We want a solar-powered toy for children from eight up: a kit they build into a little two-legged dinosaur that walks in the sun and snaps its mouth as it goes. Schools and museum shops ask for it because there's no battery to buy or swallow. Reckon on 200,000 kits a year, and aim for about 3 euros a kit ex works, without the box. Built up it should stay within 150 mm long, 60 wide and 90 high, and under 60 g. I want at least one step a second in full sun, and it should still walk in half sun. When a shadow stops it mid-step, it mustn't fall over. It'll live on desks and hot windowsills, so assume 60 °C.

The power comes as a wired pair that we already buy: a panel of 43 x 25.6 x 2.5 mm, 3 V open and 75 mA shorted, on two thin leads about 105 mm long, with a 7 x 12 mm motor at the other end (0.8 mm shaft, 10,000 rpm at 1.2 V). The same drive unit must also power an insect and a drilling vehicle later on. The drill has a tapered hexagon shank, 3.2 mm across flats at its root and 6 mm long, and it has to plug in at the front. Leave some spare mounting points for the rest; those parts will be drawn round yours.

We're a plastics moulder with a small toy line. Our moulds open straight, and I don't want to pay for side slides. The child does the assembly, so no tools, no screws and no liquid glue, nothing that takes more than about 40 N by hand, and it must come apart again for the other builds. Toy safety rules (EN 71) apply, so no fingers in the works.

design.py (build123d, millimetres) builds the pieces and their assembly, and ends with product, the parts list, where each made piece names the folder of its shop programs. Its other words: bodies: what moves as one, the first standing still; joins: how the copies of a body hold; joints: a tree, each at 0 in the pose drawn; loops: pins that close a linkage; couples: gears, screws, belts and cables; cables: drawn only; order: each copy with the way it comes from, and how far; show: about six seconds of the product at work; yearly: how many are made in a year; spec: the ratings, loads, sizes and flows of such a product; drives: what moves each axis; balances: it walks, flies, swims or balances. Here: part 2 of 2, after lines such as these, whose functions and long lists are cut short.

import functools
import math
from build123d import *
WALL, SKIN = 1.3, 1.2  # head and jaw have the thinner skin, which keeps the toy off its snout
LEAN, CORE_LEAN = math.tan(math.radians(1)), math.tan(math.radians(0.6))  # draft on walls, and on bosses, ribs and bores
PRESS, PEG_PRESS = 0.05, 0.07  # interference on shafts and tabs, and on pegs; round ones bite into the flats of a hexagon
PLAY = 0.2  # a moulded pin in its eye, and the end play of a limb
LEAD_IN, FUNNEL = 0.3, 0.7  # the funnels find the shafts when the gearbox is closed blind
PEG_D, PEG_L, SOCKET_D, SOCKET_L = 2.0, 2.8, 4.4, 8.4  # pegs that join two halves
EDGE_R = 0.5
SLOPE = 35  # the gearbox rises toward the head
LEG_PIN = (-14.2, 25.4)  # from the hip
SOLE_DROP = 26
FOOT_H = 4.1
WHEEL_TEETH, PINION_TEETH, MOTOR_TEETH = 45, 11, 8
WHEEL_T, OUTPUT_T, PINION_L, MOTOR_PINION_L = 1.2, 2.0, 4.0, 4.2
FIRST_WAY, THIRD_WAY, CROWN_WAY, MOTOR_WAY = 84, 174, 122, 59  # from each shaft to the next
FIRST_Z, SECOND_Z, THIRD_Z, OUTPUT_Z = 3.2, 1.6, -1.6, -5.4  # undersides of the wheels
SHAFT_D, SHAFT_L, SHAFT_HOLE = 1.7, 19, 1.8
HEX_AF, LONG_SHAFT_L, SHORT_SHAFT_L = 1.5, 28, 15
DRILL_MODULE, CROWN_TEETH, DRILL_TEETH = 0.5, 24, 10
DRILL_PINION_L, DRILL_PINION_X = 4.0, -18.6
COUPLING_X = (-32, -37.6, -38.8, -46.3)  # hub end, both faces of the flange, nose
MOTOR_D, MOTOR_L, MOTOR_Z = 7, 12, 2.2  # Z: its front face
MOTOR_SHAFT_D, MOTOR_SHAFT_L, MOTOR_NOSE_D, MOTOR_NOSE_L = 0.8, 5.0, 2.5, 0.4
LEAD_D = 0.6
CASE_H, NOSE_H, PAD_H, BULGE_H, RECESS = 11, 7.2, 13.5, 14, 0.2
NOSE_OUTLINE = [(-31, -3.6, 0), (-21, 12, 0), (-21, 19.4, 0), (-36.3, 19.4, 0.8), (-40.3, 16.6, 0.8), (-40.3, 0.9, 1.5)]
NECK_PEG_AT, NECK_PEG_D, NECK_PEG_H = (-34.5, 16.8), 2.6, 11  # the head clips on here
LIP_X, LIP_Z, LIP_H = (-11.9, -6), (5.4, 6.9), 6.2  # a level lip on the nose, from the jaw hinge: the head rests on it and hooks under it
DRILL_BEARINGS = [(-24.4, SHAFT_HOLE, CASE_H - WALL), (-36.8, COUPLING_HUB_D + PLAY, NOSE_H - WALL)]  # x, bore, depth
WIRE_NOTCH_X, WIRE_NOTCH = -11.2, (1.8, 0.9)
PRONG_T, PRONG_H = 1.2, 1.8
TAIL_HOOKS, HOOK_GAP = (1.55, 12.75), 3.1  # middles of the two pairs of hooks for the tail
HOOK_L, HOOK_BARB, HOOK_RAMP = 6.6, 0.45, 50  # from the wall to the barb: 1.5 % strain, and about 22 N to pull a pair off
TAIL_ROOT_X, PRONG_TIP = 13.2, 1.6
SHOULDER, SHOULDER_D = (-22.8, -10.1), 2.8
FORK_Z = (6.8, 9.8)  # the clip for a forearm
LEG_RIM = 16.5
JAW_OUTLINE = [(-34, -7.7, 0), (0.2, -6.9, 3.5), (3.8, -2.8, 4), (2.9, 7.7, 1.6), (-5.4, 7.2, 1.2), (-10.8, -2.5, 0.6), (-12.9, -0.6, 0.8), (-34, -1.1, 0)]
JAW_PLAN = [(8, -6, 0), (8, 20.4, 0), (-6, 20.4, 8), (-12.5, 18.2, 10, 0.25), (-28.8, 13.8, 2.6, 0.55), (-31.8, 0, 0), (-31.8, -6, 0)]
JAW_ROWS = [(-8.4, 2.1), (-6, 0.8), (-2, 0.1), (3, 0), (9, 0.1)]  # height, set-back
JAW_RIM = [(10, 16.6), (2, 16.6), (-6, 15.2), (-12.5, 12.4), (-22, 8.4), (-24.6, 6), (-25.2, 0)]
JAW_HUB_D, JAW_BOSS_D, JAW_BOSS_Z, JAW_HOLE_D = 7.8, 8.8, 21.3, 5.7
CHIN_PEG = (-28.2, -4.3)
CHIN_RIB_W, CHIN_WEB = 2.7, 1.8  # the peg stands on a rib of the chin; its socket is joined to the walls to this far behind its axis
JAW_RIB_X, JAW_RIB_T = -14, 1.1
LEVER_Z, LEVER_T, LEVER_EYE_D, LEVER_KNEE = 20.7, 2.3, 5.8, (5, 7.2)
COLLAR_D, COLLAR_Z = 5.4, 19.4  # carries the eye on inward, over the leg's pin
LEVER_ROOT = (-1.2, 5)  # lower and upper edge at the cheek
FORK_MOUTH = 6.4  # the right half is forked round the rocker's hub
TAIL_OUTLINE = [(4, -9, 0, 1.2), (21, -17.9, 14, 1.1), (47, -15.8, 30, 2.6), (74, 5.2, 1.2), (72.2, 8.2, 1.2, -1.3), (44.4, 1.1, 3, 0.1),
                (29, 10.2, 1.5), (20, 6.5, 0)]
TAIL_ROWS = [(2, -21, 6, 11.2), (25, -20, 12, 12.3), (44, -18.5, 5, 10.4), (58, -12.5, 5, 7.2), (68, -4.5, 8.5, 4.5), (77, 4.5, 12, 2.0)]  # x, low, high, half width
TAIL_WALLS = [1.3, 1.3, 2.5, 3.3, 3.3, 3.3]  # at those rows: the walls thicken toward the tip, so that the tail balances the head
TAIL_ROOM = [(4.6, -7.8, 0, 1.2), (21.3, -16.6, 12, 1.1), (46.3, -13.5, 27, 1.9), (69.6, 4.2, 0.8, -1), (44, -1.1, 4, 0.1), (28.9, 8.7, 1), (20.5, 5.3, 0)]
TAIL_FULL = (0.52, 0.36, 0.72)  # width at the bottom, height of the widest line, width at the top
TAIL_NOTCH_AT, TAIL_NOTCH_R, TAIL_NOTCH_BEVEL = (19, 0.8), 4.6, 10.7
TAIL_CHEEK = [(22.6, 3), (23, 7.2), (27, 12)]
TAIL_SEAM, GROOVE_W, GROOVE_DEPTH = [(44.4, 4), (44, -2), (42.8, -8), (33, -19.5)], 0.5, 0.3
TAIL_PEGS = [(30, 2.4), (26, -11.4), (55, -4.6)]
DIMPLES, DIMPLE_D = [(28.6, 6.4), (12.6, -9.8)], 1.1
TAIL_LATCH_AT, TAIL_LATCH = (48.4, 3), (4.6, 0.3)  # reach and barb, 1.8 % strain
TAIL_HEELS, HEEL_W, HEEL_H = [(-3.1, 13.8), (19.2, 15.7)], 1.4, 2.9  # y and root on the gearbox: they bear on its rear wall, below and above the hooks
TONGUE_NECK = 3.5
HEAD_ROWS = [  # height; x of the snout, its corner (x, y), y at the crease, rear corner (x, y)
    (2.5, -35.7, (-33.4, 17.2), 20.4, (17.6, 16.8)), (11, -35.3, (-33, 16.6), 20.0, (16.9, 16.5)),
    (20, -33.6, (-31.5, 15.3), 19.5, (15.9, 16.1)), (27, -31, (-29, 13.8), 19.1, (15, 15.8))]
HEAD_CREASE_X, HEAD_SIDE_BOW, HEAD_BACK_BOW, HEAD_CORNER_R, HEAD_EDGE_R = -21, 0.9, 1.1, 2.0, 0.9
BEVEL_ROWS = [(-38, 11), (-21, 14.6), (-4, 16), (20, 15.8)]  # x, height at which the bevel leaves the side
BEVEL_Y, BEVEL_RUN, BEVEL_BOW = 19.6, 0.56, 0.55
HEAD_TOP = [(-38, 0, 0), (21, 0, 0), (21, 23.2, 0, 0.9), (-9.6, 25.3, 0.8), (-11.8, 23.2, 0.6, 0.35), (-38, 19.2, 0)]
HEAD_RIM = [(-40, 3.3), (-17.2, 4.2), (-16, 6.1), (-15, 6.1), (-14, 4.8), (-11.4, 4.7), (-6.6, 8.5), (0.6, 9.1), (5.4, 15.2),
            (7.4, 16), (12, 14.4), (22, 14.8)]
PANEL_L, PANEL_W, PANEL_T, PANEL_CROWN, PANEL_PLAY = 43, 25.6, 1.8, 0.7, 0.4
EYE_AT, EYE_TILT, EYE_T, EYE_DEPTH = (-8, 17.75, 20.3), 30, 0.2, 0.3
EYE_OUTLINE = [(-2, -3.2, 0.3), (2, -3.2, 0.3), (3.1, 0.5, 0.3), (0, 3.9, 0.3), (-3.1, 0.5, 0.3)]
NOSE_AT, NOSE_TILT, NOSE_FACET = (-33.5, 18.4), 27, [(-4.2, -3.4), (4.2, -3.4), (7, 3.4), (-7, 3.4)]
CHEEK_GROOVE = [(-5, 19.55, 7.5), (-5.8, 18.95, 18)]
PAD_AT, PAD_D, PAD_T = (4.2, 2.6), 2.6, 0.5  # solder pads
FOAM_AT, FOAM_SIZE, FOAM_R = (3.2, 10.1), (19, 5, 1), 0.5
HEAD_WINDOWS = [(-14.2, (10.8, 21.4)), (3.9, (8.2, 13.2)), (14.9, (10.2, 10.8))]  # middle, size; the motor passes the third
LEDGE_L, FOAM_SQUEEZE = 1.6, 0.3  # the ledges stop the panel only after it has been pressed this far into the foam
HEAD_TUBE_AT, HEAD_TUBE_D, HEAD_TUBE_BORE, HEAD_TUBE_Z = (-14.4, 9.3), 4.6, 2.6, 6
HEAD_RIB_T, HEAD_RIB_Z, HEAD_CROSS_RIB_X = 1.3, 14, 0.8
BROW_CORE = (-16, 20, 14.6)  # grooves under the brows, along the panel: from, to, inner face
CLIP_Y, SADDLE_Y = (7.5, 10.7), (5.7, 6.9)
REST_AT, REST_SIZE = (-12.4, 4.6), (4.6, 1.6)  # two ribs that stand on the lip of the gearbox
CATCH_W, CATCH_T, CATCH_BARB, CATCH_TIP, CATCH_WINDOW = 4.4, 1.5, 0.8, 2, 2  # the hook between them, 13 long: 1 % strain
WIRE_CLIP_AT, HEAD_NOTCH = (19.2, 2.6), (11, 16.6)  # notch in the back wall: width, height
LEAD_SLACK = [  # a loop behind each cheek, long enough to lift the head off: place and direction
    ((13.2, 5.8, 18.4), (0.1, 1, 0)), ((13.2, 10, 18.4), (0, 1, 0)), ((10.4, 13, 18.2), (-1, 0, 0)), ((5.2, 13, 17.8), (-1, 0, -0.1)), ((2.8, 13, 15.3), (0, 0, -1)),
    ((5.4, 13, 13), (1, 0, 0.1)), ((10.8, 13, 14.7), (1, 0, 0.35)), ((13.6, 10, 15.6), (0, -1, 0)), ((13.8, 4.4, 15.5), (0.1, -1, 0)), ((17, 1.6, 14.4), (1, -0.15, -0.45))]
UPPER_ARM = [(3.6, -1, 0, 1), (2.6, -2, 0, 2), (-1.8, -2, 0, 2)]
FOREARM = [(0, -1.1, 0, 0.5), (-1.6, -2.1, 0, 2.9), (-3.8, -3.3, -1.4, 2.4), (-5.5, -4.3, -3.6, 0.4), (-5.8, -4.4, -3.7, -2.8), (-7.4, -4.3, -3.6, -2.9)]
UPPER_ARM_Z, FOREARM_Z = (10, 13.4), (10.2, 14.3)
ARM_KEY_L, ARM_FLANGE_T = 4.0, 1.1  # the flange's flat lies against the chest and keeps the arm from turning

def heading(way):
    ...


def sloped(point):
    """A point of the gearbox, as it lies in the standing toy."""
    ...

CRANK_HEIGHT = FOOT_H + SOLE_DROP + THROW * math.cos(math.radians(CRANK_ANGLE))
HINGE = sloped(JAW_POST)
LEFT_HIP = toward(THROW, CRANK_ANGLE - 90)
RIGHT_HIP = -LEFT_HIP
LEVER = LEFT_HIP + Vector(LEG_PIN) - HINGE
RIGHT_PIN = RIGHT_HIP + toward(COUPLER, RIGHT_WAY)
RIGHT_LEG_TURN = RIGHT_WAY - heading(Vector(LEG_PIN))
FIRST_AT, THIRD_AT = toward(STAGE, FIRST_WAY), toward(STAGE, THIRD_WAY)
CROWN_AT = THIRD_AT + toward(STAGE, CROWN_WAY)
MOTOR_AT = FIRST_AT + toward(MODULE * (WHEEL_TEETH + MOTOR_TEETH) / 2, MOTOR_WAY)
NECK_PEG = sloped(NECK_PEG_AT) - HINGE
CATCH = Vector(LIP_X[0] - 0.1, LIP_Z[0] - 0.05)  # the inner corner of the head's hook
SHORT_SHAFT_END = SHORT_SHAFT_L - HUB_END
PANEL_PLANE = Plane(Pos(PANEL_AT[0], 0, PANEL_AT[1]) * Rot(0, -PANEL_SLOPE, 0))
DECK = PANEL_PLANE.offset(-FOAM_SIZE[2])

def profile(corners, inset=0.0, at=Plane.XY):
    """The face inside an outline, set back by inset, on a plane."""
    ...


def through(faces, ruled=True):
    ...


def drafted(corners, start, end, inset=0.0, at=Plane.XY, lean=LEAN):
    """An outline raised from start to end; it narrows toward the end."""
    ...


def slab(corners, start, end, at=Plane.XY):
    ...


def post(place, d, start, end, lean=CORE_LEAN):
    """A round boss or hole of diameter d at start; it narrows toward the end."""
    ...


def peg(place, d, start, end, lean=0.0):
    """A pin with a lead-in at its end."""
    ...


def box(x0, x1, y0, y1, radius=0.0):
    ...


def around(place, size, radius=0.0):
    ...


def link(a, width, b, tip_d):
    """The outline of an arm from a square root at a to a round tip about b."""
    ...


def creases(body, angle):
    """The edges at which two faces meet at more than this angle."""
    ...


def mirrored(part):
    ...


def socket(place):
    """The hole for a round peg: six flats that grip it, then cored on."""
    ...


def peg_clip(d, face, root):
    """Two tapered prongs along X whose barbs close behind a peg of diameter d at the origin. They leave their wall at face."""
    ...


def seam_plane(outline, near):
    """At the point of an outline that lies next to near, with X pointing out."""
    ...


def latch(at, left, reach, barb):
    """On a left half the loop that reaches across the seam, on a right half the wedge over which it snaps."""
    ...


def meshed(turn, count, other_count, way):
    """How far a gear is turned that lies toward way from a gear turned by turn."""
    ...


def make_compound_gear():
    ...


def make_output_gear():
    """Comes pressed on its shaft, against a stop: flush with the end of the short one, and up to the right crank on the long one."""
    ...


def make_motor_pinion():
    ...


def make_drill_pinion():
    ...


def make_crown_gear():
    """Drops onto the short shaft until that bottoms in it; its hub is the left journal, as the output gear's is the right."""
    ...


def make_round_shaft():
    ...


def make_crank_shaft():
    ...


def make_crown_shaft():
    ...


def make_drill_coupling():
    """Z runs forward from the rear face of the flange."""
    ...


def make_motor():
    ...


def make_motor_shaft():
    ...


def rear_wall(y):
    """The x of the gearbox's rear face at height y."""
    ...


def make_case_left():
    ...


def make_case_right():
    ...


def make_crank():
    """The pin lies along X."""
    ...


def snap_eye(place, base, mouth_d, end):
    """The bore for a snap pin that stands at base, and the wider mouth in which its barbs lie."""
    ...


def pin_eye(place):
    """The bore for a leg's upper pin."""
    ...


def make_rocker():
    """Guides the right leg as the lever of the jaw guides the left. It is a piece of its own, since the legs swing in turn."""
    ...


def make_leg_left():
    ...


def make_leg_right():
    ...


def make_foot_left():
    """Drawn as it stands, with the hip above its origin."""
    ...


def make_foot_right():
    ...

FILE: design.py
def make_forearm_left():
    def limb(rows, inner, outer, edge=0.25):
        return through([profile([(front, inner + edge), (ridge, inner), (back, inner + edge), (back, outer - edge), (ridge, outer), (front, outer - edge)],
                                at=Plane.XZ.offset(-y)) for y, front, ridge, back in rows])

    flange_w = 2 * ARM_KEY_L * math.tan(math.radians(SLOPE))  # its top corner lies on the parting
    with BuildPart() as arm:
        add(limb(UPPER_ARM, *UPPER_ARM_Z, 0.1))
        add(limb(FOREARM, *FOREARM_Z))
        add(post((0, 0), SHOULDER_D, UPPER_ARM_Z[0] + 0.5, FORK_Z[0] - PLAY, 0))  # pin that the case's clip grips
        add(slab(link(sloped((0, ARM_KEY_L)), flange_w, (0, 0), flange_w), FORK_Z[0] - PLAY - ARM_FLANGE_T, FORK_Z[0] - PLAY))
    return arm.part


def make_forearm_right():
    return mirrored(make_forearm_left())


# Jaw

def plan(height):
    """A level plane of a side piece: X toward the tail, Y outward."""
    return Plane.XZ.offset(-height)


@functools.cache
def jaw_body(wall=0.0):
    with BuildPart() as jaw:
        loft([profile(JAW_PLAN, back + wall, plan(height)) for height, back in JAW_ROWS])
        add(drafted(JAW_OUTLINE, -bool(wall), JAW_BOSS_Z + 1, wall - 0.2), mode=Mode.INTERSECT)
        if not wall:
            fillet(creases(jaw.part, 40).filter_by(lambda edge: edge.center().Z > 1), EDGE_R)
    return jaw.part


def mouth(rise=0.0):
    """The room between the two halves of the jaw."""
    rim = [(x - rise, z + rise) for x, z in JAW_RIM]
    return slab([*rim, (rim[-1][0], -9), (rim[0][0], -9)], -12, 12, plan(0))


def lever_outline():
    low, high = LEVER_ROOT
    r, knee = LEVER_EYE_D / 2, LEVER_KNEE[1]
    return [(2.4, low), (knee - 0.6, low), (LEVER.X + 0.35 * r, LEVER.Y - 0.94 * r, 0, 0.75 * r), (LEVER.X + 0.2 * r, LEVER.Y + 0.98 * r),
            (knee - 0.4, high + 0.6), (2.4, high)]


def lever_plan():
    (a, b), top, low = LEVER_KNEE, LEVER_Z + LEVER_T, JAW_RIM[0][1]
    return [(0, low), (b - 0.3, low), (b, LEVER_Z), (20, LEVER_Z), (20, top), (a + 1, top, 0.8), (a, low + 2.6, 0.5), (0, low + 2.6)]


def jaw_half(left):
    bore, chin = JAW_HOLE_D if left else JAW_HUB_D + 0.3, JAW_OUTLINE[0][0]
    with BuildPart() as jaw:
        add(jaw_body())
        add(jaw_body(SKIN), mode=Mode.SUBTRACT)
        add(post((0, 0), bore + 2.2, JAW_BOSS_Z, PAD_H) & jaw_body(SKIN / 2))  # wall round the hinge
        add(drafted(around((JAW_RIB_X, CHIN_PEG[1]), (JAW_RIB_T, 12)), JAW_BOSS_Z, JAW_RIM[4][1], lean=CORE_LEAN) & jaw_body(SKIN / 2))  # rib
        add(mouth(), mode=Mode.SUBTRACT)
        if left:
            add(drafted(link((chin, CHIN_PEG[1]), CHIN_RIB_W, CHIN_PEG, CHIN_RIB_W), 16, 0, lean=CORE_LEAN) & jaw_body(SKIN / 2))
            add(peg(CHIN_PEG, PEG_D, 0, -PEG_L))
            add(post((0, 0), JAW_HUB_D - 0.6, JAW_RIM[0][1] + 1, PAD_H + PLAY))  # hub
            add(post((0, 0), JAW_BOSS_D + 0.1, JAW_RIM[0][1], JAW_BOSS_Z - 1.1) & slab(box(2.2, 6, -6, 6), 0, JAW_BOSS_Z))  # root of the lever
            add(post((0, 0), JAW_BOSS_D, JAW_BOSS_Z - 1.2, JAW_BOSS_Z, 0.5))  # ring on the cheek
            add(post((0, 0), JAW_BOSS_D, JAW_BOSS_Z - 1.4, JAW_BOSS_Z - 1.2, 0))  # its foot, where the cheek falls away
            add(drafted(lever_outline(), JAW_RIM[0][1], LEVER_Z + LEVER_T) & slab(lever_plan(), -12, 12, plan(0)))  # cranked lever
            add(post(LEVER, COLLAR_D, LEVER_Z, COLLAR_Z, 0))
            add(pin_eye(LEVER), mode=Mode.SUBTRACT)
            add(snap_eye((0, 0), PAD_H, JAW_HOLE_D, JAW_BOSS_Z), mode=Mode.SUBTRACT)
        else:
            add(post(CHIN_PEG, SOCKET_D + 0.3, 16, 0) & jaw_body(SKIN / 2))
            add(drafted(box(chin, CHIN_PEG[0] + CHIN_WEB, -12, 12), 16, 0, lean=CORE_LEAN) & jaw_body(SKIN / 2))
            add(socket(CHIN_PEG) & jaw_body(SKIN), mode=Mode.SUBTRACT)
            add(post((0, 0), bore + 0.15, JAW_BOSS_Z, PAD_H), mode=Mode.SUBTRACT)
            add(drafted(box(0, 8, -FORK_MOUTH / 2, FORK_MOUTH / 2), JAW_BOSS_Z, PAD_H), mode=Mode.SUBTRACT)  # fork
    return jaw.part


def make_jaw_left():
    return jaw_half(True)


def make_jaw_right():
    return mirrored(jaw_half(False))


# Tail

GEARBOX_PLANE = Plane(Rot(0, 0, -SLOPE))


def tail_root():
    """What is cut from the front of the tail: the face toward the gearbox and the cheek above it."""
    low, high = sloped((TAIL_ROOT_X, -16)), sloped((TAIL_ROOT_X, 11.5))
    return [(low.X, low.Y), (high.X, high.Y), *TAIL_CHEEK, (-10, TAIL_CHEEK[-1][1]), (-10, low.Y)]


@functools.cache
def tail_body(wall=0.0, room=False):
    """The outside of a tail half, set back by wall, or the room in it."""
    bottom, widest, top = TAIL_FULL
    sections = []
    for (x, low, high, half), thick in zip(TAIL_ROWS, TAIL_WALLS):
        side = thick if room else wall
        flank = [Vector(x, low, bottom * half - 1.3 * side), Vector(x, low + widest * (high - low), half - side), Vector(x, high, top * half - 1.05 * side)]
        back = [flank[-1], Vector(x, high, -4), Vector(x, low, -4), flank[0]]
        sections.append(Face(Wire([Edge.make_spline(flank), *(Edge.make_line(a, b) for a, b in zip(back, back[1:]))])))
    reach, start = max(row[3] for row in TAIL_ROWS) + 1, -bool(wall)
    with BuildPart() as tail:
        loft(sections)
        add(drafted(TAIL_ROOM if room else TAIL_OUTLINE, start, reach, 0 if room else wall, lean=2 * LEAN), mode=Mode.INTERSECT)
        if not wall:
            fillet(max(tail.faces(), key=lambda face: face.area * face.center().Z).edges(), EDGE_R)
        add(drafted(tail_root(), reach, -2, -wall - (reach + 2) * CORE_LEAN, lean=CORE_LEAN), mode=Mode.SUBTRACT)
        add(post(TAIL_NOTCH_AT, 2 * (TAIL_NOTCH_R + wall), reach, -2, 2 * LEAN), mode=Mode.SUBTRACT)
        add(post(TAIL_NOTCH_AT, 2 * (TAIL_NOTCH_R + 1.3 * wall + reach - TAIL_NOTCH_BEVEL), reach, TAIL_NOTCH_BEVEL - 1.5, 1), mode=Mode.SUBTRACT)
    return tail.part


def tail_sockets():
    """The two openings for the hooks of the gearbox, with room for them to spread."""
    half = HOOK_GAP / 2 + PRONG_T + HOOK_BARB + 0.15
    return [slab(box(TAIL_ROOT_X - 0.5, rear_wall(y) + HOOK_L + TONGUE_NECK, y - half, y + half), -1, PRONG_H + 0.05, GEARBOX_PLANE) for y in TAIL_HOOKS]


def tongue(y):
    """Runs between a pair of hooks into the gearbox's wall and takes the weight; the barbs close on its neck."""
    nose, catch, half = rear_wall(y) - WALL, rear_wall(y) + HOOK_L, HOOK_GAP / 2 - 0.05
    side = [(nose, half - LEAD_IN), (nose + 2 * LEAD_IN, half), (catch, half), (catch, half - HOOK_BARB), (catch + TONGUE_NECK, half - HOOK_BARB)]
    return [*((x, y - out) for x, out in side), *((x, y + out) for x, out in reversed(side))]


def heel(y, root):
    """Bears on the gearbox, and with the far pair of hooks takes a push on the tip of the tail."""
    low, high = y - HEEL_W / 2, y + HEEL_W / 2
    return slab([(rear_wall(low), low), (root, low), (root, high), (rear_wall(high), high)], 0, HEEL_H, GEARBOX_PLANE)


def tail_half(left):
    reach, room = max(row[3] for row in TAIL_ROWS) + 1, tail_body(WALL, True)
    strip = [*((x + GROOVE_W / 2, y) for x, y in reversed(TAIL_SEAM)), *((x - GROOVE_W / 2, y) for x, y in TAIL_SEAM)]
    with BuildPart() as tail:
        add(tail_body())
        add(slab(strip, -1, reach) - tail_body(GROOVE_DEPTH), mode=Mode.SUBTRACT)  # groove across the flank
        add(latch(seam_plane(TAIL_OUTLINE, TAIL_LATCH_AT), left, *TAIL_LATCH))
        add(room, mode=Mode.SUBTRACT)
        for place in TAIL_PEGS:
            add(post(place, SOCKET_D + 0.3 - 1.4 * left, reach, 0) & tail_body(WALL / 2))
            if left:
                add(peg(place, PEG_D, 0, -PEG_L))
            else:
                add(socket(place) & room, mode=Mode.SUBTRACT)
        for place in DIMPLES:
            add(post(place, DIMPLE_D, reach, 0, 0) - tail_body(GROOVE_DEPTH), mode=Mode.SUBTRACT)
        add(tail_sockets(), mode=Mode.SUBTRACT)
        for y in TAIL_HOOKS:
            add(slab(tongue(y), 0, PRONG_H + 0.05, GEARBOX_PLANE))
            add(drafted(tongue(y), PRONG_H + 0.05, reach, -0.05, GEARBOX_PLANE, -CORE_LEAN) & tail_body(WALL / 2))  # its rib
        add([heel(*place) for place in TAIL_HEELS])
    return tail.part


def make_tail_left():
    return tail_half(True)


def make_tail_right():
    return mirrored(tail_half(False))


# Head

def sideways(corners, half=25):
    """A side outline of the head, carried right across it."""
    return slab(corners, -half, half, Plane.XZ)


def under_head(rise=0.0):
    """All that lies below the head's lower edge."""
    rim = [(x, z + rise) for x, z in HEAD_RIM]
    return [(rim[0][0], -10), (rim[-1][0], -10), *reversed(rim)]


@functools.cache
def head_hull(wall=0.0):
    def level(height, snout, corner, wide, rear):
        bow = corner[0] - snout
        return profile([(corner[0], -corner[1], HEAD_CORNER_R), (HEAD_CREASE_X, -wide, 5, HEAD_SIDE_BOW), (rear[0], -rear[1], HEAD_CORNER_R, HEAD_BACK_BOW),
                        (*rear, HEAD_CORNER_R, HEAD_SIDE_BOW), (HEAD_CREASE_X, wide, 5), (*corner, HEAD_CORNER_R, bow)], wall, Plane.XY.offset(height - bool(wall) * (height < 5)))

    def bevel(x, start):
        low, high = (BEVEL_Y + 4 * BEVEL_RUN, start - 4), (BEVEL_Y - 14 * BEVEL_RUN, start + 14)
        return profile([(-low[0], -5), (low[0], -5), (*low, 0, BEVEL_BOW), high, (-high[0], high[1], 0, BEVEL_BOW), (-low[0], low[1])], wall, Plane.YZ.offset(x))

    with BuildPart() as head:
        loft([level(*row) for row in HEAD_ROWS])
        loft([bevel(*row) for row in BEVEL_ROWS], mode=Mode.INTERSECT)
    return head.part


@functools.cache
def head_room(wall):
    start, end, inner = BROW_CORE
    more = SKIN - wall
    with BuildPart() as room:
        add(slab(box(-50, 50, -30, 30), -30, -wall, DECK))
        for side in (1, -1):
            add(drafted(box(start, end, side * inner, side * 25), -2, FOAM_SIZE[2] + more, -more - 0.3, DECK, 7 * LEAN))
        add(head_hull(wall), mode=Mode.INTERSECT)
    return room.part


def eye_plane(side):
    x, y, z = EYE_AT
    outward = Vector(0, side * math.cos(math.radians(EYE_TILT)), math.sin(math.radians(EYE_TILT)))
    return Plane((x, side * y, z), x_dir=(-side, 0, 0), z_dir=outward).offset(-EYE_DEPTH)


def clip_plane():
    """X points down through the neck peg, Z across the head."""
    return Plane((NECK_PEG.X, 0, NECK_PEG.Y), x_dir=(0, 0, -1), z_dir=(0, 1, 0))


def clip_windows():
    """The openings through which the mould reaches the barbs of the neck clips."""
    r = NECK_PEG_D / 2 + 0.05
    return [drafted(box(NECK_PEG.X - r, NECK_PEG.X + r, side * CLIP_Y[0], side * CLIP_Y[1]), NECK_PEG.Y, 30, lean=-2 * LEAN) for side in (1, -1)]


def catch_window():
    """The opening through which the mould reaches the ledge of the hook."""
    return drafted(box(CATCH.X, CATCH.X + CATCH_WINDOW, -CATCH_W / 2, CATCH_W / 2), CATCH.Y, 30, lean=-CORE_LEAN)


def head_catch():
    """The hook that snaps under the lip of the gearbox. It lets go when the back of the head is lifted and slid forward."""
    top, tip, front, crest = 24, CATCH.Y - CATCH_TIP, CATCH.X - CATCH_T - 0.2, CATCH.X + CATCH_BARB
    ramp = [(front - 1, tip), (CATCH.X - LEAD_IN, tip), (crest, CATCH.Y - LEAD_IN), (crest, top), (front - 1, top)]
    return drafted(box(front, crest + 1, -CATCH_W / 2, CATCH_W / 2), top, tip - 1, lean=CORE_LEAN) & sideways(ramp)


def head_notch():
    return slab(box(HEAD_ROWS[0][4][0] - 3.5, 22, -HEAD_NOTCH[0] / 2, HEAD_NOTCH[0] / 2), 10, HEAD_NOTCH[1])

def head_fittings(side):
    """What hangs under the deck on one side: a tube for the other builds, ribs, and the rest, saddle and clip on the gearbox."""
    top, (x, y) = 24, HEAD_TUBE_AT
    deck = DECK.offset(-SKIN).intersect(Axis((NECK_PEG.X, 0, 0), (0, 0, 1))).Z
    nose = [sloped(corner[:2]) - HINGE for corner in NOSE_OUTLINE[2:5]]
    slope_end = nose[1] + (nose[0] - nose[1]).normalized() * 5
    saddle = [(HEAD_CROSS_RIB_X, nose[2].Y), (nose[1].X, nose[1].Y), (slope_end.X, slope_end.Y), (slope_end.X + 0.2, top), (HEAD_CROSS_RIB_X - 0.1, top)]
    rib = lambda outline, low: drafted(outline, top, low, lean=CORE_LEAN)
    band = lambda ys: drafted(box(-10, 20, side * ys[0], side * ys[1]), top, NECK_PEG.Y - 3, -0.05, lean=CORE_LEAN)
    return [
        post((x, side * y), HEAD_TUBE_D + 0.4, top, HEAD_TUBE_Z),
        rib(around((x, side * (y + 7)), (HEAD_RIB_T, 14)), HEAD_RIB_Z - 2),
        rib(around((HEAD_CROSS_RIB_X, side * (CLIP_Y[0] + 7)), (HEAD_RIB_T, 14)), HEAD_RIB_Z + 2),
        rib(around((REST_AT[0], side * REST_AT[1]), REST_SIZE), LIP_Z[1]),
        sideways(saddle) & band(SADDLE_Y),
        *(slab(prong, -12, 12, clip_plane()) & band(CLIP_Y) for prong in peg_clip(NECK_PEG_D, NECK_PEG.Y - deck, NECK_PEG.Y - top))]


def make_head():
    recess = around((0, 0), (PANEL_L + 2 * PANEL_PLAY, PANEL_W + 2 * PANEL_PLAY), 0.8)
    facet = Plane((NOSE_AT[0], 0, NOSE_AT[1]), x_dir=(0, -1, 0), z_dir=Vector(-1, 0, 0).rotate(Axis.Y, NOSE_TILT))
    steep = 7 * LEAN  # the deck slopes, so its walls lean further
    with BuildPart() as head:
        add(head_hull())
        add(sideways(HEAD_TOP), mode=Mode.INTERSECT)
        fillet(creases(head.part, 40).filter_by(lambda edge: edge.center().Z > HEAD_ROWS[1][0]), HEAD_EDGE_R)
        add(slab(NOSE_FACET, 0, 3, facet), mode=Mode.SUBTRACT)
        add(drafted(recess, 0, 9, at=DECK, lean=-steep), mode=Mode.SUBTRACT)  # bed of the panel
        add([drafted(box(way * (PANEL_L / 2 - LEDGE_L), way * (PANEL_L / 2 + 1), 1 - PANEL_W / 2, PANEL_W / 2 - 1), -0.2, FOAM_SIZE[2] - FOAM_SQUEEZE, at=DECK, lean=steep)
             for way in (1, -1)])  # ledges under its ends
        add(head_room(SKIN), mode=Mode.SUBTRACT)
        add([sideways(under_head()), head_notch()], mode=Mode.SUBTRACT)
        add(head_catch() & head_room(SKIN / 2))
        for side in (1, -1):
            vee = [(0, -side * GROOVE_DEPTH), (1.4, side * 0.7), (-1.4, side * 0.7)][::side]
            add(drafted(EYE_OUTLINE, 0, 1, -0.1, eye_plane(side), -1.8), mode=Mode.SUBTRACT)  # eye socket
            add(through([profile(vee, at=Plane((x, side * y, z))) for x, y, z in CHEEK_GROOVE]), mode=Mode.SUBTRACT)
            add([fitting & head_room(SKIN / 2) for fitting in head_fittings(side)])
            add(post((HEAD_TUBE_AT[0], side * HEAD_TUBE_AT[1]), HEAD_TUBE_BORE, HEAD_TUBE_Z, 24) & head_room(SKIN), mode=Mode.SUBTRACT)
        add([*(slab(around((0, 0), size, 0.6), -2.2, 2, Plane(DECK.from_local_coords((x, 0)))) for x, size in HEAD_WINDOWS), *clip_windows(), catch_window()], mode=Mode.SUBTRACT)
        add([drafted(around((WIRE_CLIP_AT[0], side * WIRE_CLIP_AT[1] + way * (LEAD_D - PRESS + PRONG_T) / 2), (3, PRONG_T)), 0, -SKIN, at=DECK, lean=CORE_LEAN)
             for side in (1, -1) for way in (1, -1)])  # clips that pinch the leads
    return head.part


def make_solar_panel():
    with BuildPart() as panel:
        with BuildSketch():
            RectangleRounded(PANEL_L, PANEL_W, EDGE_R)
        extrude(amount=PANEL_T + PANEL_CROWN)
        add(sideways([(-PANEL_L / 2, 0), (PANEL_L / 2, 0), (PANEL_L / 2, PANEL_T, 0, PANEL_CROWN - 0.05), (-PANEL_L / 2, PANEL_T)]), mode=Mode.INTERSECT)
        fillet(panel.faces().sort_by(Axis.Z)[-1].edges(), 0.45)
        for side in (1, -1):
            add(post((PAD_AT[0], side * PAD_AT[1]), PAD_D, 0, -PAD_T, 0.8))
    return panel.part


def make_foam_strip():
    with BuildPart() as strip:
        with BuildSketch():
            RectangleRounded(*FOAM_SIZE[:2], FOAM_R)
        extrude(amount=FOAM_SIZE[2])
    return strip.part


def make_eye_sticker():
    with BuildPart() as sticker:
        extrude(profile(EYE_OUTLINE), EYE_T, dir=(0, 0, 1))
    return sticker.part


# Where the pieces stand
SIDE = Pos(0, 0, CRANK_HEIGHT) * Plane.XZ.location
GEARBOX = SIDE * Rot(0, 0, -SLOPE)
JAW = SIDE * Pos(HINGE)
HEAD = Pos(JAW.position)
LEFT_LEG = SIDE * Pos(LEFT_HIP)
RIGHT_LEG = SIDE * Pos(RIGHT_HIP) * Rot(0, 0, RIGHT_LEG_TURN)
FOOT = Pos(0, -SOLE_DROP - FOOT_H) * Rot(-90, 0, 0)
DRILL = GEARBOX * Pos(0, CROWN_AT.Y) * Rot(0, -90, 0)  # Z runs forward along the drill shaft

CRANK_TURN = heading(LEFT_HIP) + SLOPE
THIRD_TURN = meshed(CRANK_TURN, WHEEL_TEETH, PINION_TEETH, THIRD_WAY)
CROWN_TURN = meshed(THIRD_TURN, PINION_TEETH, WHEEL_TEETH, CROWN_WAY)
SECOND_TURN = meshed(THIRD_TURN, WHEEL_TEETH, PINION_TEETH, THIRD_WAY + 180)
FIRST_TURN = meshed(SECOND_TURN, WHEEL_TEETH, PINION_TEETH, FIRST_WAY)
MOTOR_TURN = meshed(FIRST_TURN, WHEEL_TEETH, MOTOR_TEETH, MOTOR_WAY)
DRILL_TURN = 180 / DRILL_TEETH - (CROWN_TURN - 180) * CROWN_TEETH / DRILL_TEETH


def on_shaft(place, z=0.0, turn=0.0):
    return GEARBOX * Pos(*tuple(place)[:2], z) * Rot(0, 0, turn)


if __name__ == "__main__":
    compound_gear, output_gear, round_shaft, crank = make_compound_gear(), make_output_gear(), make_round_shaft(), make_crank()
    foam_strip, eye_sticker = make_foam_strip(), make_eye_sticker()
    assembly = Compound(children=[
        GEARBOX * make_case_left(),  # Case left-1
        GEARBOX * make_case_right(),  # Case right-1
        on_shaft(MOTOR_AT, MOTOR_Z) * make_motor(),  # Motor-1
        on_shaft(MOTOR_AT, MOTOR_Z) * make_motor_shaft(),  # Motor shaft-1
        on_shaft(MOTOR_AT, MOTOR_Z + MOTOR_SHAFT_L - MOTOR_PINION_L, MOTOR_TURN) * make_motor_pinion(),  # Motor pinion-1
        on_shaft(FIRST_AT, FIRST_Z, FIRST_TURN) * compound_gear,  # Compound gear-1
        on_shaft((0, 0), SECOND_Z, SECOND_TURN) * compound_gear,  # Compound gear-2
        on_shaft(THIRD_AT, THIRD_Z, THIRD_TURN) * compound_gear,  # Compound gear-3
        on_shaft((0, 0), OUTPUT_Z, CRANK_TURN) * output_gear,  # Output gear-1
        on_shaft(CROWN_AT, OUTPUT_Z, CROWN_TURN) * output_gear,  # Output gear-2
        on_shaft((0, 0), 0, CRANK_TURN) * make_crank_shaft(),  # Crank shaft-1
        on_shaft(CROWN_AT, SHORT_SHAFT_END - SHORT_SHAFT_L / 2, CROWN_TURN) * make_crown_shaft(),  # Crown shaft-1
        on_shaft(CROWN_AT, 0, CROWN_TURN) * make_crown_gear(),  # Crown gear-1
        on_shaft(FIRST_AT) * round_shaft,  # Round shaft-1
        on_shaft(THIRD_AT) * round_shaft,  # Round shaft-2
        DRILL * Pos(0, 0, SHAFT_L / 2 - DRILL_PINION_X) * round_shaft,  # Round shaft-3
        DRILL * Pos(0, 0, -DRILL_PINION_X) * Rot(0, 0, DRILL_TURN) * make_drill_pinion(),  # Drill pinion-1
        DRILL * Pos(0, 0, -COUPLING_X[1]) * make_drill_coupling(),  # Drill coupling-1
        on_shaft((0, 0), 0, CRANK_TURN) * crank,  # Crank-1
        on_shaft((0, 0), 0, CRANK_TURN) * Rot(0, 180, 0) * crank,  # Crank-2
        LEFT_LEG * make_leg_left(),  # Leg left-1
        RIGHT_LEG * make_leg_right(),  # Leg right-1
        LEFT_LEG * FOOT * make_foot_left(),  # Foot left-1
        RIGHT_LEG * FOOT * make_foot_right(),  # Foot right-1
        JAW * make_jaw_left(),  # Jaw left-1
        JAW * make_jaw_right(),  # Jaw right-1
        JAW * Rot(0, 0, heading(RIGHT_PIN - HINGE)) * Rot(180, 0, 0) * make_rocker(),  # Rocker-1
        SIDE * Pos(sloped(SHOULDER)) * make_forearm_left(),  # Forearm left-1
        SIDE * Pos(sloped(SHOULDER)) * make_forearm_right(),  # Forearm right-1
        SIDE * make_tail_left(),  # Tail left-1
        SIDE * make_tail_right(),  # Tail right-1
        HEAD * make_head(),  # Head-1
        HEAD * PANEL_PLANE.location * make_solar_panel(),  # Solar panel-1
        *[HEAD * DECK.location * Pos(FOAM_AT[0], side * FOAM_AT[1]) * foam_strip for side in (-1, 1)],  # Foam strip
        *[HEAD * eye_plane(side).location * eye_sticker for side in (-1, 1)],  # Eye sticker
    ])

GREEN, SMOKED = "#9fd21e plastic", "#3d3832 clear plastic"
MOTOR = "coreless motor 7 x 12, shaft 0.8, 1.2 V, 10000 rpm"
STEP, FIRST_STEP = -WHEEL_TEETH / PINION_TEETH, -WHEEL_TEETH / MOTOR_TEETH
RATIO = FIRST_STEP * STEP**3  # 385 to 1
MOTOR_RPM, MOTOR_VOLTS, SUN_VOLTS = 10000, 1.2, 2.7  # the motor's rating, and what the panel gives it in full sun
MOTOR_TORQUE, GEAR_EFFICIENCY = 0.00004, 0.9**4  # the torque, in N m, is an estimate for about 55 of the panel's 75 mA


def made(names, material, finish):
    return {name: {"folder": name.lower().replace(" ", "_"), "material": material, "finish": finish} for name in names}


def spot(frame, *point):
    return list((frame * Pos(*point)).position)


def way(frame, *direction):
    return list((frame * Pos(*direction)).position - frame.position)


def hinge(name, on, at, moves=None, **more):
    return {"name": name, "type": "hinge", "on": on, "moves": moves or name, "at": list(at.position), "axis": way(at, 0, 0, 1), **more}


def put(*copies, way_in, travel):
    return {"put": list(copies), "from": way_in, "travel": travel}


def lead(side, finish):
    """From its pad under the panel, through its clip, round its loop, over the neck and along the right wall to the motor."""
    panel, y = HEAD * PANEL_PLANE.location, side * WIRE_CLIP_AT[1]
    notch, well, level = WIRE_NOTCH_X - side * 0.35, MOTOR_AT.Y + side * 0.6, -6.4 - side * 0.35
    points = [(panel, (PAD_AT[0] + 0.8, y, -0.5), (1, 0, 0)), (panel, (14.5, y, -0.5), (1, 0, 0)), (panel, (18.6, y, -2.4), (0.7, 0, -1)),
              *((HEAD, (px, side * py, pz), (dx, side * dy, dz)) for (px, py, pz), (dx, dy, dz) in LEAD_SLACK),
              (GEARBOX, (notch - 3.4, 25.8, -side * 0.4), (1, 0.1, 0)),
              (GEARBOX, (notch, 22.5, -side * 0.3), (0, -1, 0)), (GEARBOX, (notch, 20.2, -2.9), (0, 0, -1)), (GEARBOX, (-7.6, 20.85, level), (1, 0, 0)),
              (GEARBOX, (-3.6, 20, level), (1, -0.6, 0)), (GEARBOX, (0, well + 0.2, -7.4), (1, -0.3, -0.6)), (GEARBOX, (1.45, well, -10.1), (0, 0, -1)),
              (GEARBOX, (3.6, well, -12.2), (1, 0, 0)), (GEARBOX, (MOTOR_AT.X, well, MOTOR_Z - MOTOR_L), (0, 0, 1))]
    return {"d": LEAD_D, "finish": finish, "through": [["torso", spot(frame, *point), way(frame, *direction)] for frame, point, direction in points]}


LEFT, RIGHT, UP, DOWN = [0, -1, 0], [0, 1, 0], [0, 0, 1], [0, 0, -1]
FORWARD, BACKWARD, BELLY = way(GEARBOX, -1, 0, 0), way(GEARBOX, 1, 0, 0), way(GEARBOX, 0, -1, 0)

product = {
    "name": "T3 solar kit, walking dinosaur",
    "yearly": 200000,
    "pieces": {
        **made(["Head", "Jaw left", "Jaw right", "Leg left", "Leg right", "Tail left", "Tail right", "Forearm left", "Forearm right", "Rocker", "Drill coupling"], "ABS", GREEN),
        **made(["Case left", "Case right", "Crank", "Foot left", "Foot right"], "ABS", SMOKED),
        **made(["Motor pinion", "Drill pinion", "Output gear"], "acetal (POM)", "white plastic"),
        **made(["Compound gear"], "acetal (POM)", "#f2c40f plastic"),
        **made(["Crown gear"], "acetal (POM)", "#d8321e plastic"),
        **made(["Round shaft", "Crank shaft", "Crown shaft"], "cold-heading steel C10C", "nickel"),
        **made(["Foam strip"], "foam", "white foam"),
        **made(["Eye sticker"], "PVC", "black plastic"),
        "Solar panel": {"bought": "solar panel 3 V 75 mA, 43 x 25.6, epoxy", "material": "fibreglass and epoxy", "finish": "#10131f plastic", "grams": 3.6},
        "Motor": {"bought": MOTOR, "material": "steel, nickel plated", "finish": "nickel", "grams": 1.9},
        "Motor shaft": {"bought": MOTOR, "material": "stainless steel", "finish": "steel", "grams": 0.06},
    },
    "bodies": {
        "torso": ["Case left-1", "Case right-1"],
        "crank": ["Crank shaft-1", "Output gear-1", "Crank-1", "Crank-2"],
        "third gear": ["Compound gear-3"],
        "second gear": ["Compound gear-2"],
        "first gear": ["Compound gear-1"],
        "rotor": ["Motor shaft-1", "Motor pinion-1"],
        "crown": ["Crown shaft-1", "Output gear-2", "Crown gear-1"],
        "drill": ["Round shaft-3", "Drill pinion-1", "Drill coupling-1"],
        "left leg": ["Leg left-1", "Foot left-1"],
        "right leg": ["Leg right-1", "Foot right-1"],
        "jaw": ["Jaw left-1", "Jaw right-1"],
        "rocker": ["Rocker-1"],
    },
    "joins": [
        ["Case left-1", "Case right-1", "press"], ["Motor-1", "Case right-1", "press"], ["Motor pinion-1", "Motor shaft-1", "press"],
        ["Output gear-1", "Crank shaft-1", "press"], ["Crank-1", "Crank shaft-1", "press"], ["Crank-2", "Crank shaft-1", "press"],
        ["Output gear-2", "Crown shaft-1", "press"],
        ["Drill pinion-1", "Round shaft-3", "press"], ["Drill coupling-1", "Round shaft-3", "press"],
        ["Foot left-1", "Leg left-1", "press"], ["Foot right-1", "Leg right-1", "press"],  # and barbed
        ["Jaw left-1", "Jaw right-1", "press"], ["Tail left-1", "Tail right-1", "press"],
        ["Case left-1", "Case right-1", "snap"], ["Tail left-1", "Tail right-1", "snap"],  # the latches on their seams
        ["Tail left-1", "Case left-1", "snap"], ["Tail right-1", "Case right-1", "snap"],
        ["Head-1", "Case left-1", "snap"], ["Head-1", "Case right-1", "snap"],
        ["Forearm left-1", "Case left-1", "snap"], ["Forearm right-1", "Case right-1", "snap"],
        ["Leg left-1", "Crank-1", "snap"], ["Leg right-1", "Crank-2", "snap"], ["Jaw left-1", "Case left-1", "snap"], ["Rocker-1", "Case right-1", "snap"],
        # Foam and stickers are self-adhesive: the kit has no liquid glue
        *[[f"Foam strip-{k}", other, "glue"] for k in (1, 2) for other in ("Head-1", "Solar panel-1")],
        *[[f"Eye sticker-{k}", "Head-1", "glue"] for k in (1, 2)],
    ],
    "joints": [
        hinge("crank", "torso", on_shaft((0, 0))),
        hinge("third gear", "torso", on_shaft(THIRD_AT, THIRD_Z)),
        hinge("second gear", "torso", on_shaft((0, 0), SECOND_Z)),  # it runs loose on the turning crank shaft
        hinge("first gear", "torso", on_shaft(FIRST_AT, FIRST_Z)),
        hinge("rotor", "torso", on_shaft(MOTOR_AT, MOTOR_Z)),
        hinge("crown", "torso", on_shaft(CROWN_AT)),
        hinge("drill", "torso", DRILL * Pos(0, 0, -DRILL_BEARINGS[0][0])),
        hinge("left hip", "crank", LEFT_LEG * Pos(0, 0, LEG_RIM + 2), "left leg"),
        hinge("right hip", "crank", RIGHT_LEG * Pos(0, 0, -LEG_RIM - 2), "right leg"),
        hinge("jaw", "torso", JAW * Pos(0, 0, LEG_RIM)),  # its right half rides on the rocker's hub
        hinge("rocker", "torso", JAW * Pos(0, 0, -LEG_RIM)),
    ],
    "loops": [
        {"between": ["left leg", "jaw"], "at": spot(LEFT_LEG, *LEG_PIN, LEVER_Z + LEVER_T / 2), "axis": LEFT},
        {"between": ["right leg", "rocker"], "at": spot(RIGHT_LEG, *LEG_PIN, -LEVER_Z - LEVER_T / 2), "axis": LEFT},
    ],
    "couples": [
        {"follows": "third gear", "drive": "crank", "ratio": STEP, "between": ["Compound gear-3", "Output gear-1"]},
        {"follows": "second gear", "drive": "third gear", "ratio": STEP, "between": ["Compound gear-2", "Compound gear-3"]},
        {"follows": "first gear", "drive": "second gear", "ratio": STEP, "between": ["Compound gear-1", "Compound gear-2"]},
        {"follows": "rotor", "drive": "first gear", "ratio": FIRST_STEP, "between": ["Motor pinion-1", "Compound gear-1"]},
        {"follows": "crown", "drive": "third gear", "ratio": 1 / STEP, "between": ["Output gear-2", "Compound gear-3"]},
        {"follows": "drill", "drive": "crown", "ratio": -CROWN_TEETH / DRILL_TEETH, "between": ["Drill pinion-1", "Crown gear-1"]},
    ],
    # The motor turns the rotor; its rating is given at the crank, where walking takes about 4 mN m
    "drives": [{"joint": "crank", "by": ["Motor-1", "Motor shaft-1"], "rated": MOTOR_TORQUE * RATIO * GEAR_EFFICIENCY,
                "peak": 1.2 * MOTOR_TORQUE * RATIO * GEAR_EFFICIENCY, "speed": 6 * MOTOR_RPM * SUN_VOLTS / MOTOR_VOLTS / RATIO}],
    "balances": True,  # it walks; with no control, it stands on its wide feet
    # One rail: the solar panel, 3 V open and 75 mA shorted. The red and black leads (32 AWG) go straight to the motor, the only
    # load, which takes about 30 mA to walk. That pulls the panel down to 1.2 V in half sun; in full sun it stays at about 2.7 V.
    # The kit pairs them so that it starts under a lamp, and the panel's 75 mA is all that a stalled motor can get.
    # There is no driver, switch, sensor or stop button: shade stops the toy.
    "cables": [lead(-1, "red plastic"), lead(1, "black plastic")],
    "order": [
        {"put": ["Case right-1"]},
        {"group": "motor", "steps": [{"put": ["Motor-1", "Motor shaft-1"]}, put("Motor pinion-1", way_in=LEFT, travel=8)]},
        # Panel and motor come wired: the motor is let through the head's rear window before the panel is stuck down
        {"group": "head", "steps": [{"put": ["Head-1"]}, put("Foam strip-1", "Foam strip-2", way_in=UP, travel=10), put("Solar panel-1", way_in=UP, travel=10),
                                    put("Eye sticker-1", way_in=LEFT, travel=6), put("Eye sticker-2", way_in=RIGHT, travel=6)]},
        put("@motor", way_in=LEFT, travel=16),
        put("Round shaft-1", "Round shaft-2", way_in=LEFT, travel=16),
        {"group": "long shaft", "steps": [{"put": ["Crank shaft-1"]}, put("Output gear-1", way_in=RIGHT, travel=16)]},
        put("Crank-2", way_in=RIGHT, travel=10),
        put("@long shaft", way_in=LEFT, travel=26),
        {"group": "short shaft", "steps": [{"put": ["Crown shaft-1"]}, put("Output gear-2", way_in=RIGHT, travel=12)]},
        put("@short shaft", way_in=LEFT, travel=22),
        put("Compound gear-3", way_in=LEFT, travel=22),
        put("Compound gear-2", way_in=LEFT, travel=20),
        put("Compound gear-1", way_in=LEFT, travel=18),
        {"group": "drill shaft", "steps": [{"put": ["Round shaft-3"]}, put("Drill pinion-1", way_in=BACKWARD, travel=8), put("Drill coupling-1", way_in=FORWARD, travel=10)]},
        put("@drill shaft", way_in=LEFT, travel=20),
        put("Crown gear-1", way_in=LEFT, travel=14),
        put("Case left-1", way_in=LEFT, travel=20),
        put("Crank-1", way_in=LEFT, travel=12),
        put("Forearm left-1", "Forearm right-1", way_in=BELLY, travel=10),
        put("@head", way_in=UP, travel=22),
        {"group": "tail", "steps": [{"put": ["Tail right-1"]}, put("Tail left-1", way_in=LEFT, travel=8)]},
        put("@tail", way_in=BACKWARD, travel=12),
        {"group": "left leg", "steps": [{"put": ["Leg left-1"]}, put("Foot left-1", way_in=DOWN, travel=8)]},
        put("@left leg", way_in=LEFT, travel=40),
        {"group": "right leg", "steps": [{"put": ["Leg right-1"]}, put("Foot right-1", way_in=way(RIGHT_LEG, 0, -1, 0), travel=8)]},
        put("@right leg", way_in=RIGHT, travel=40),
        put("Jaw left-1", way_in=LEFT, travel=28),
        put("Jaw right-1", way_in=RIGHT, travel=26),
        put("Rocker-1", way_in=RIGHT, travel=14),
    ],
    "show": [{"light": True, "seconds": 0.3}, {"move": {"crank": 1080}, "seconds": 5.4, "steady": True}],
    "spec": {"size": [135, 54, 80], "grams": 48, "volts": 3, "watts": 0.225},
}
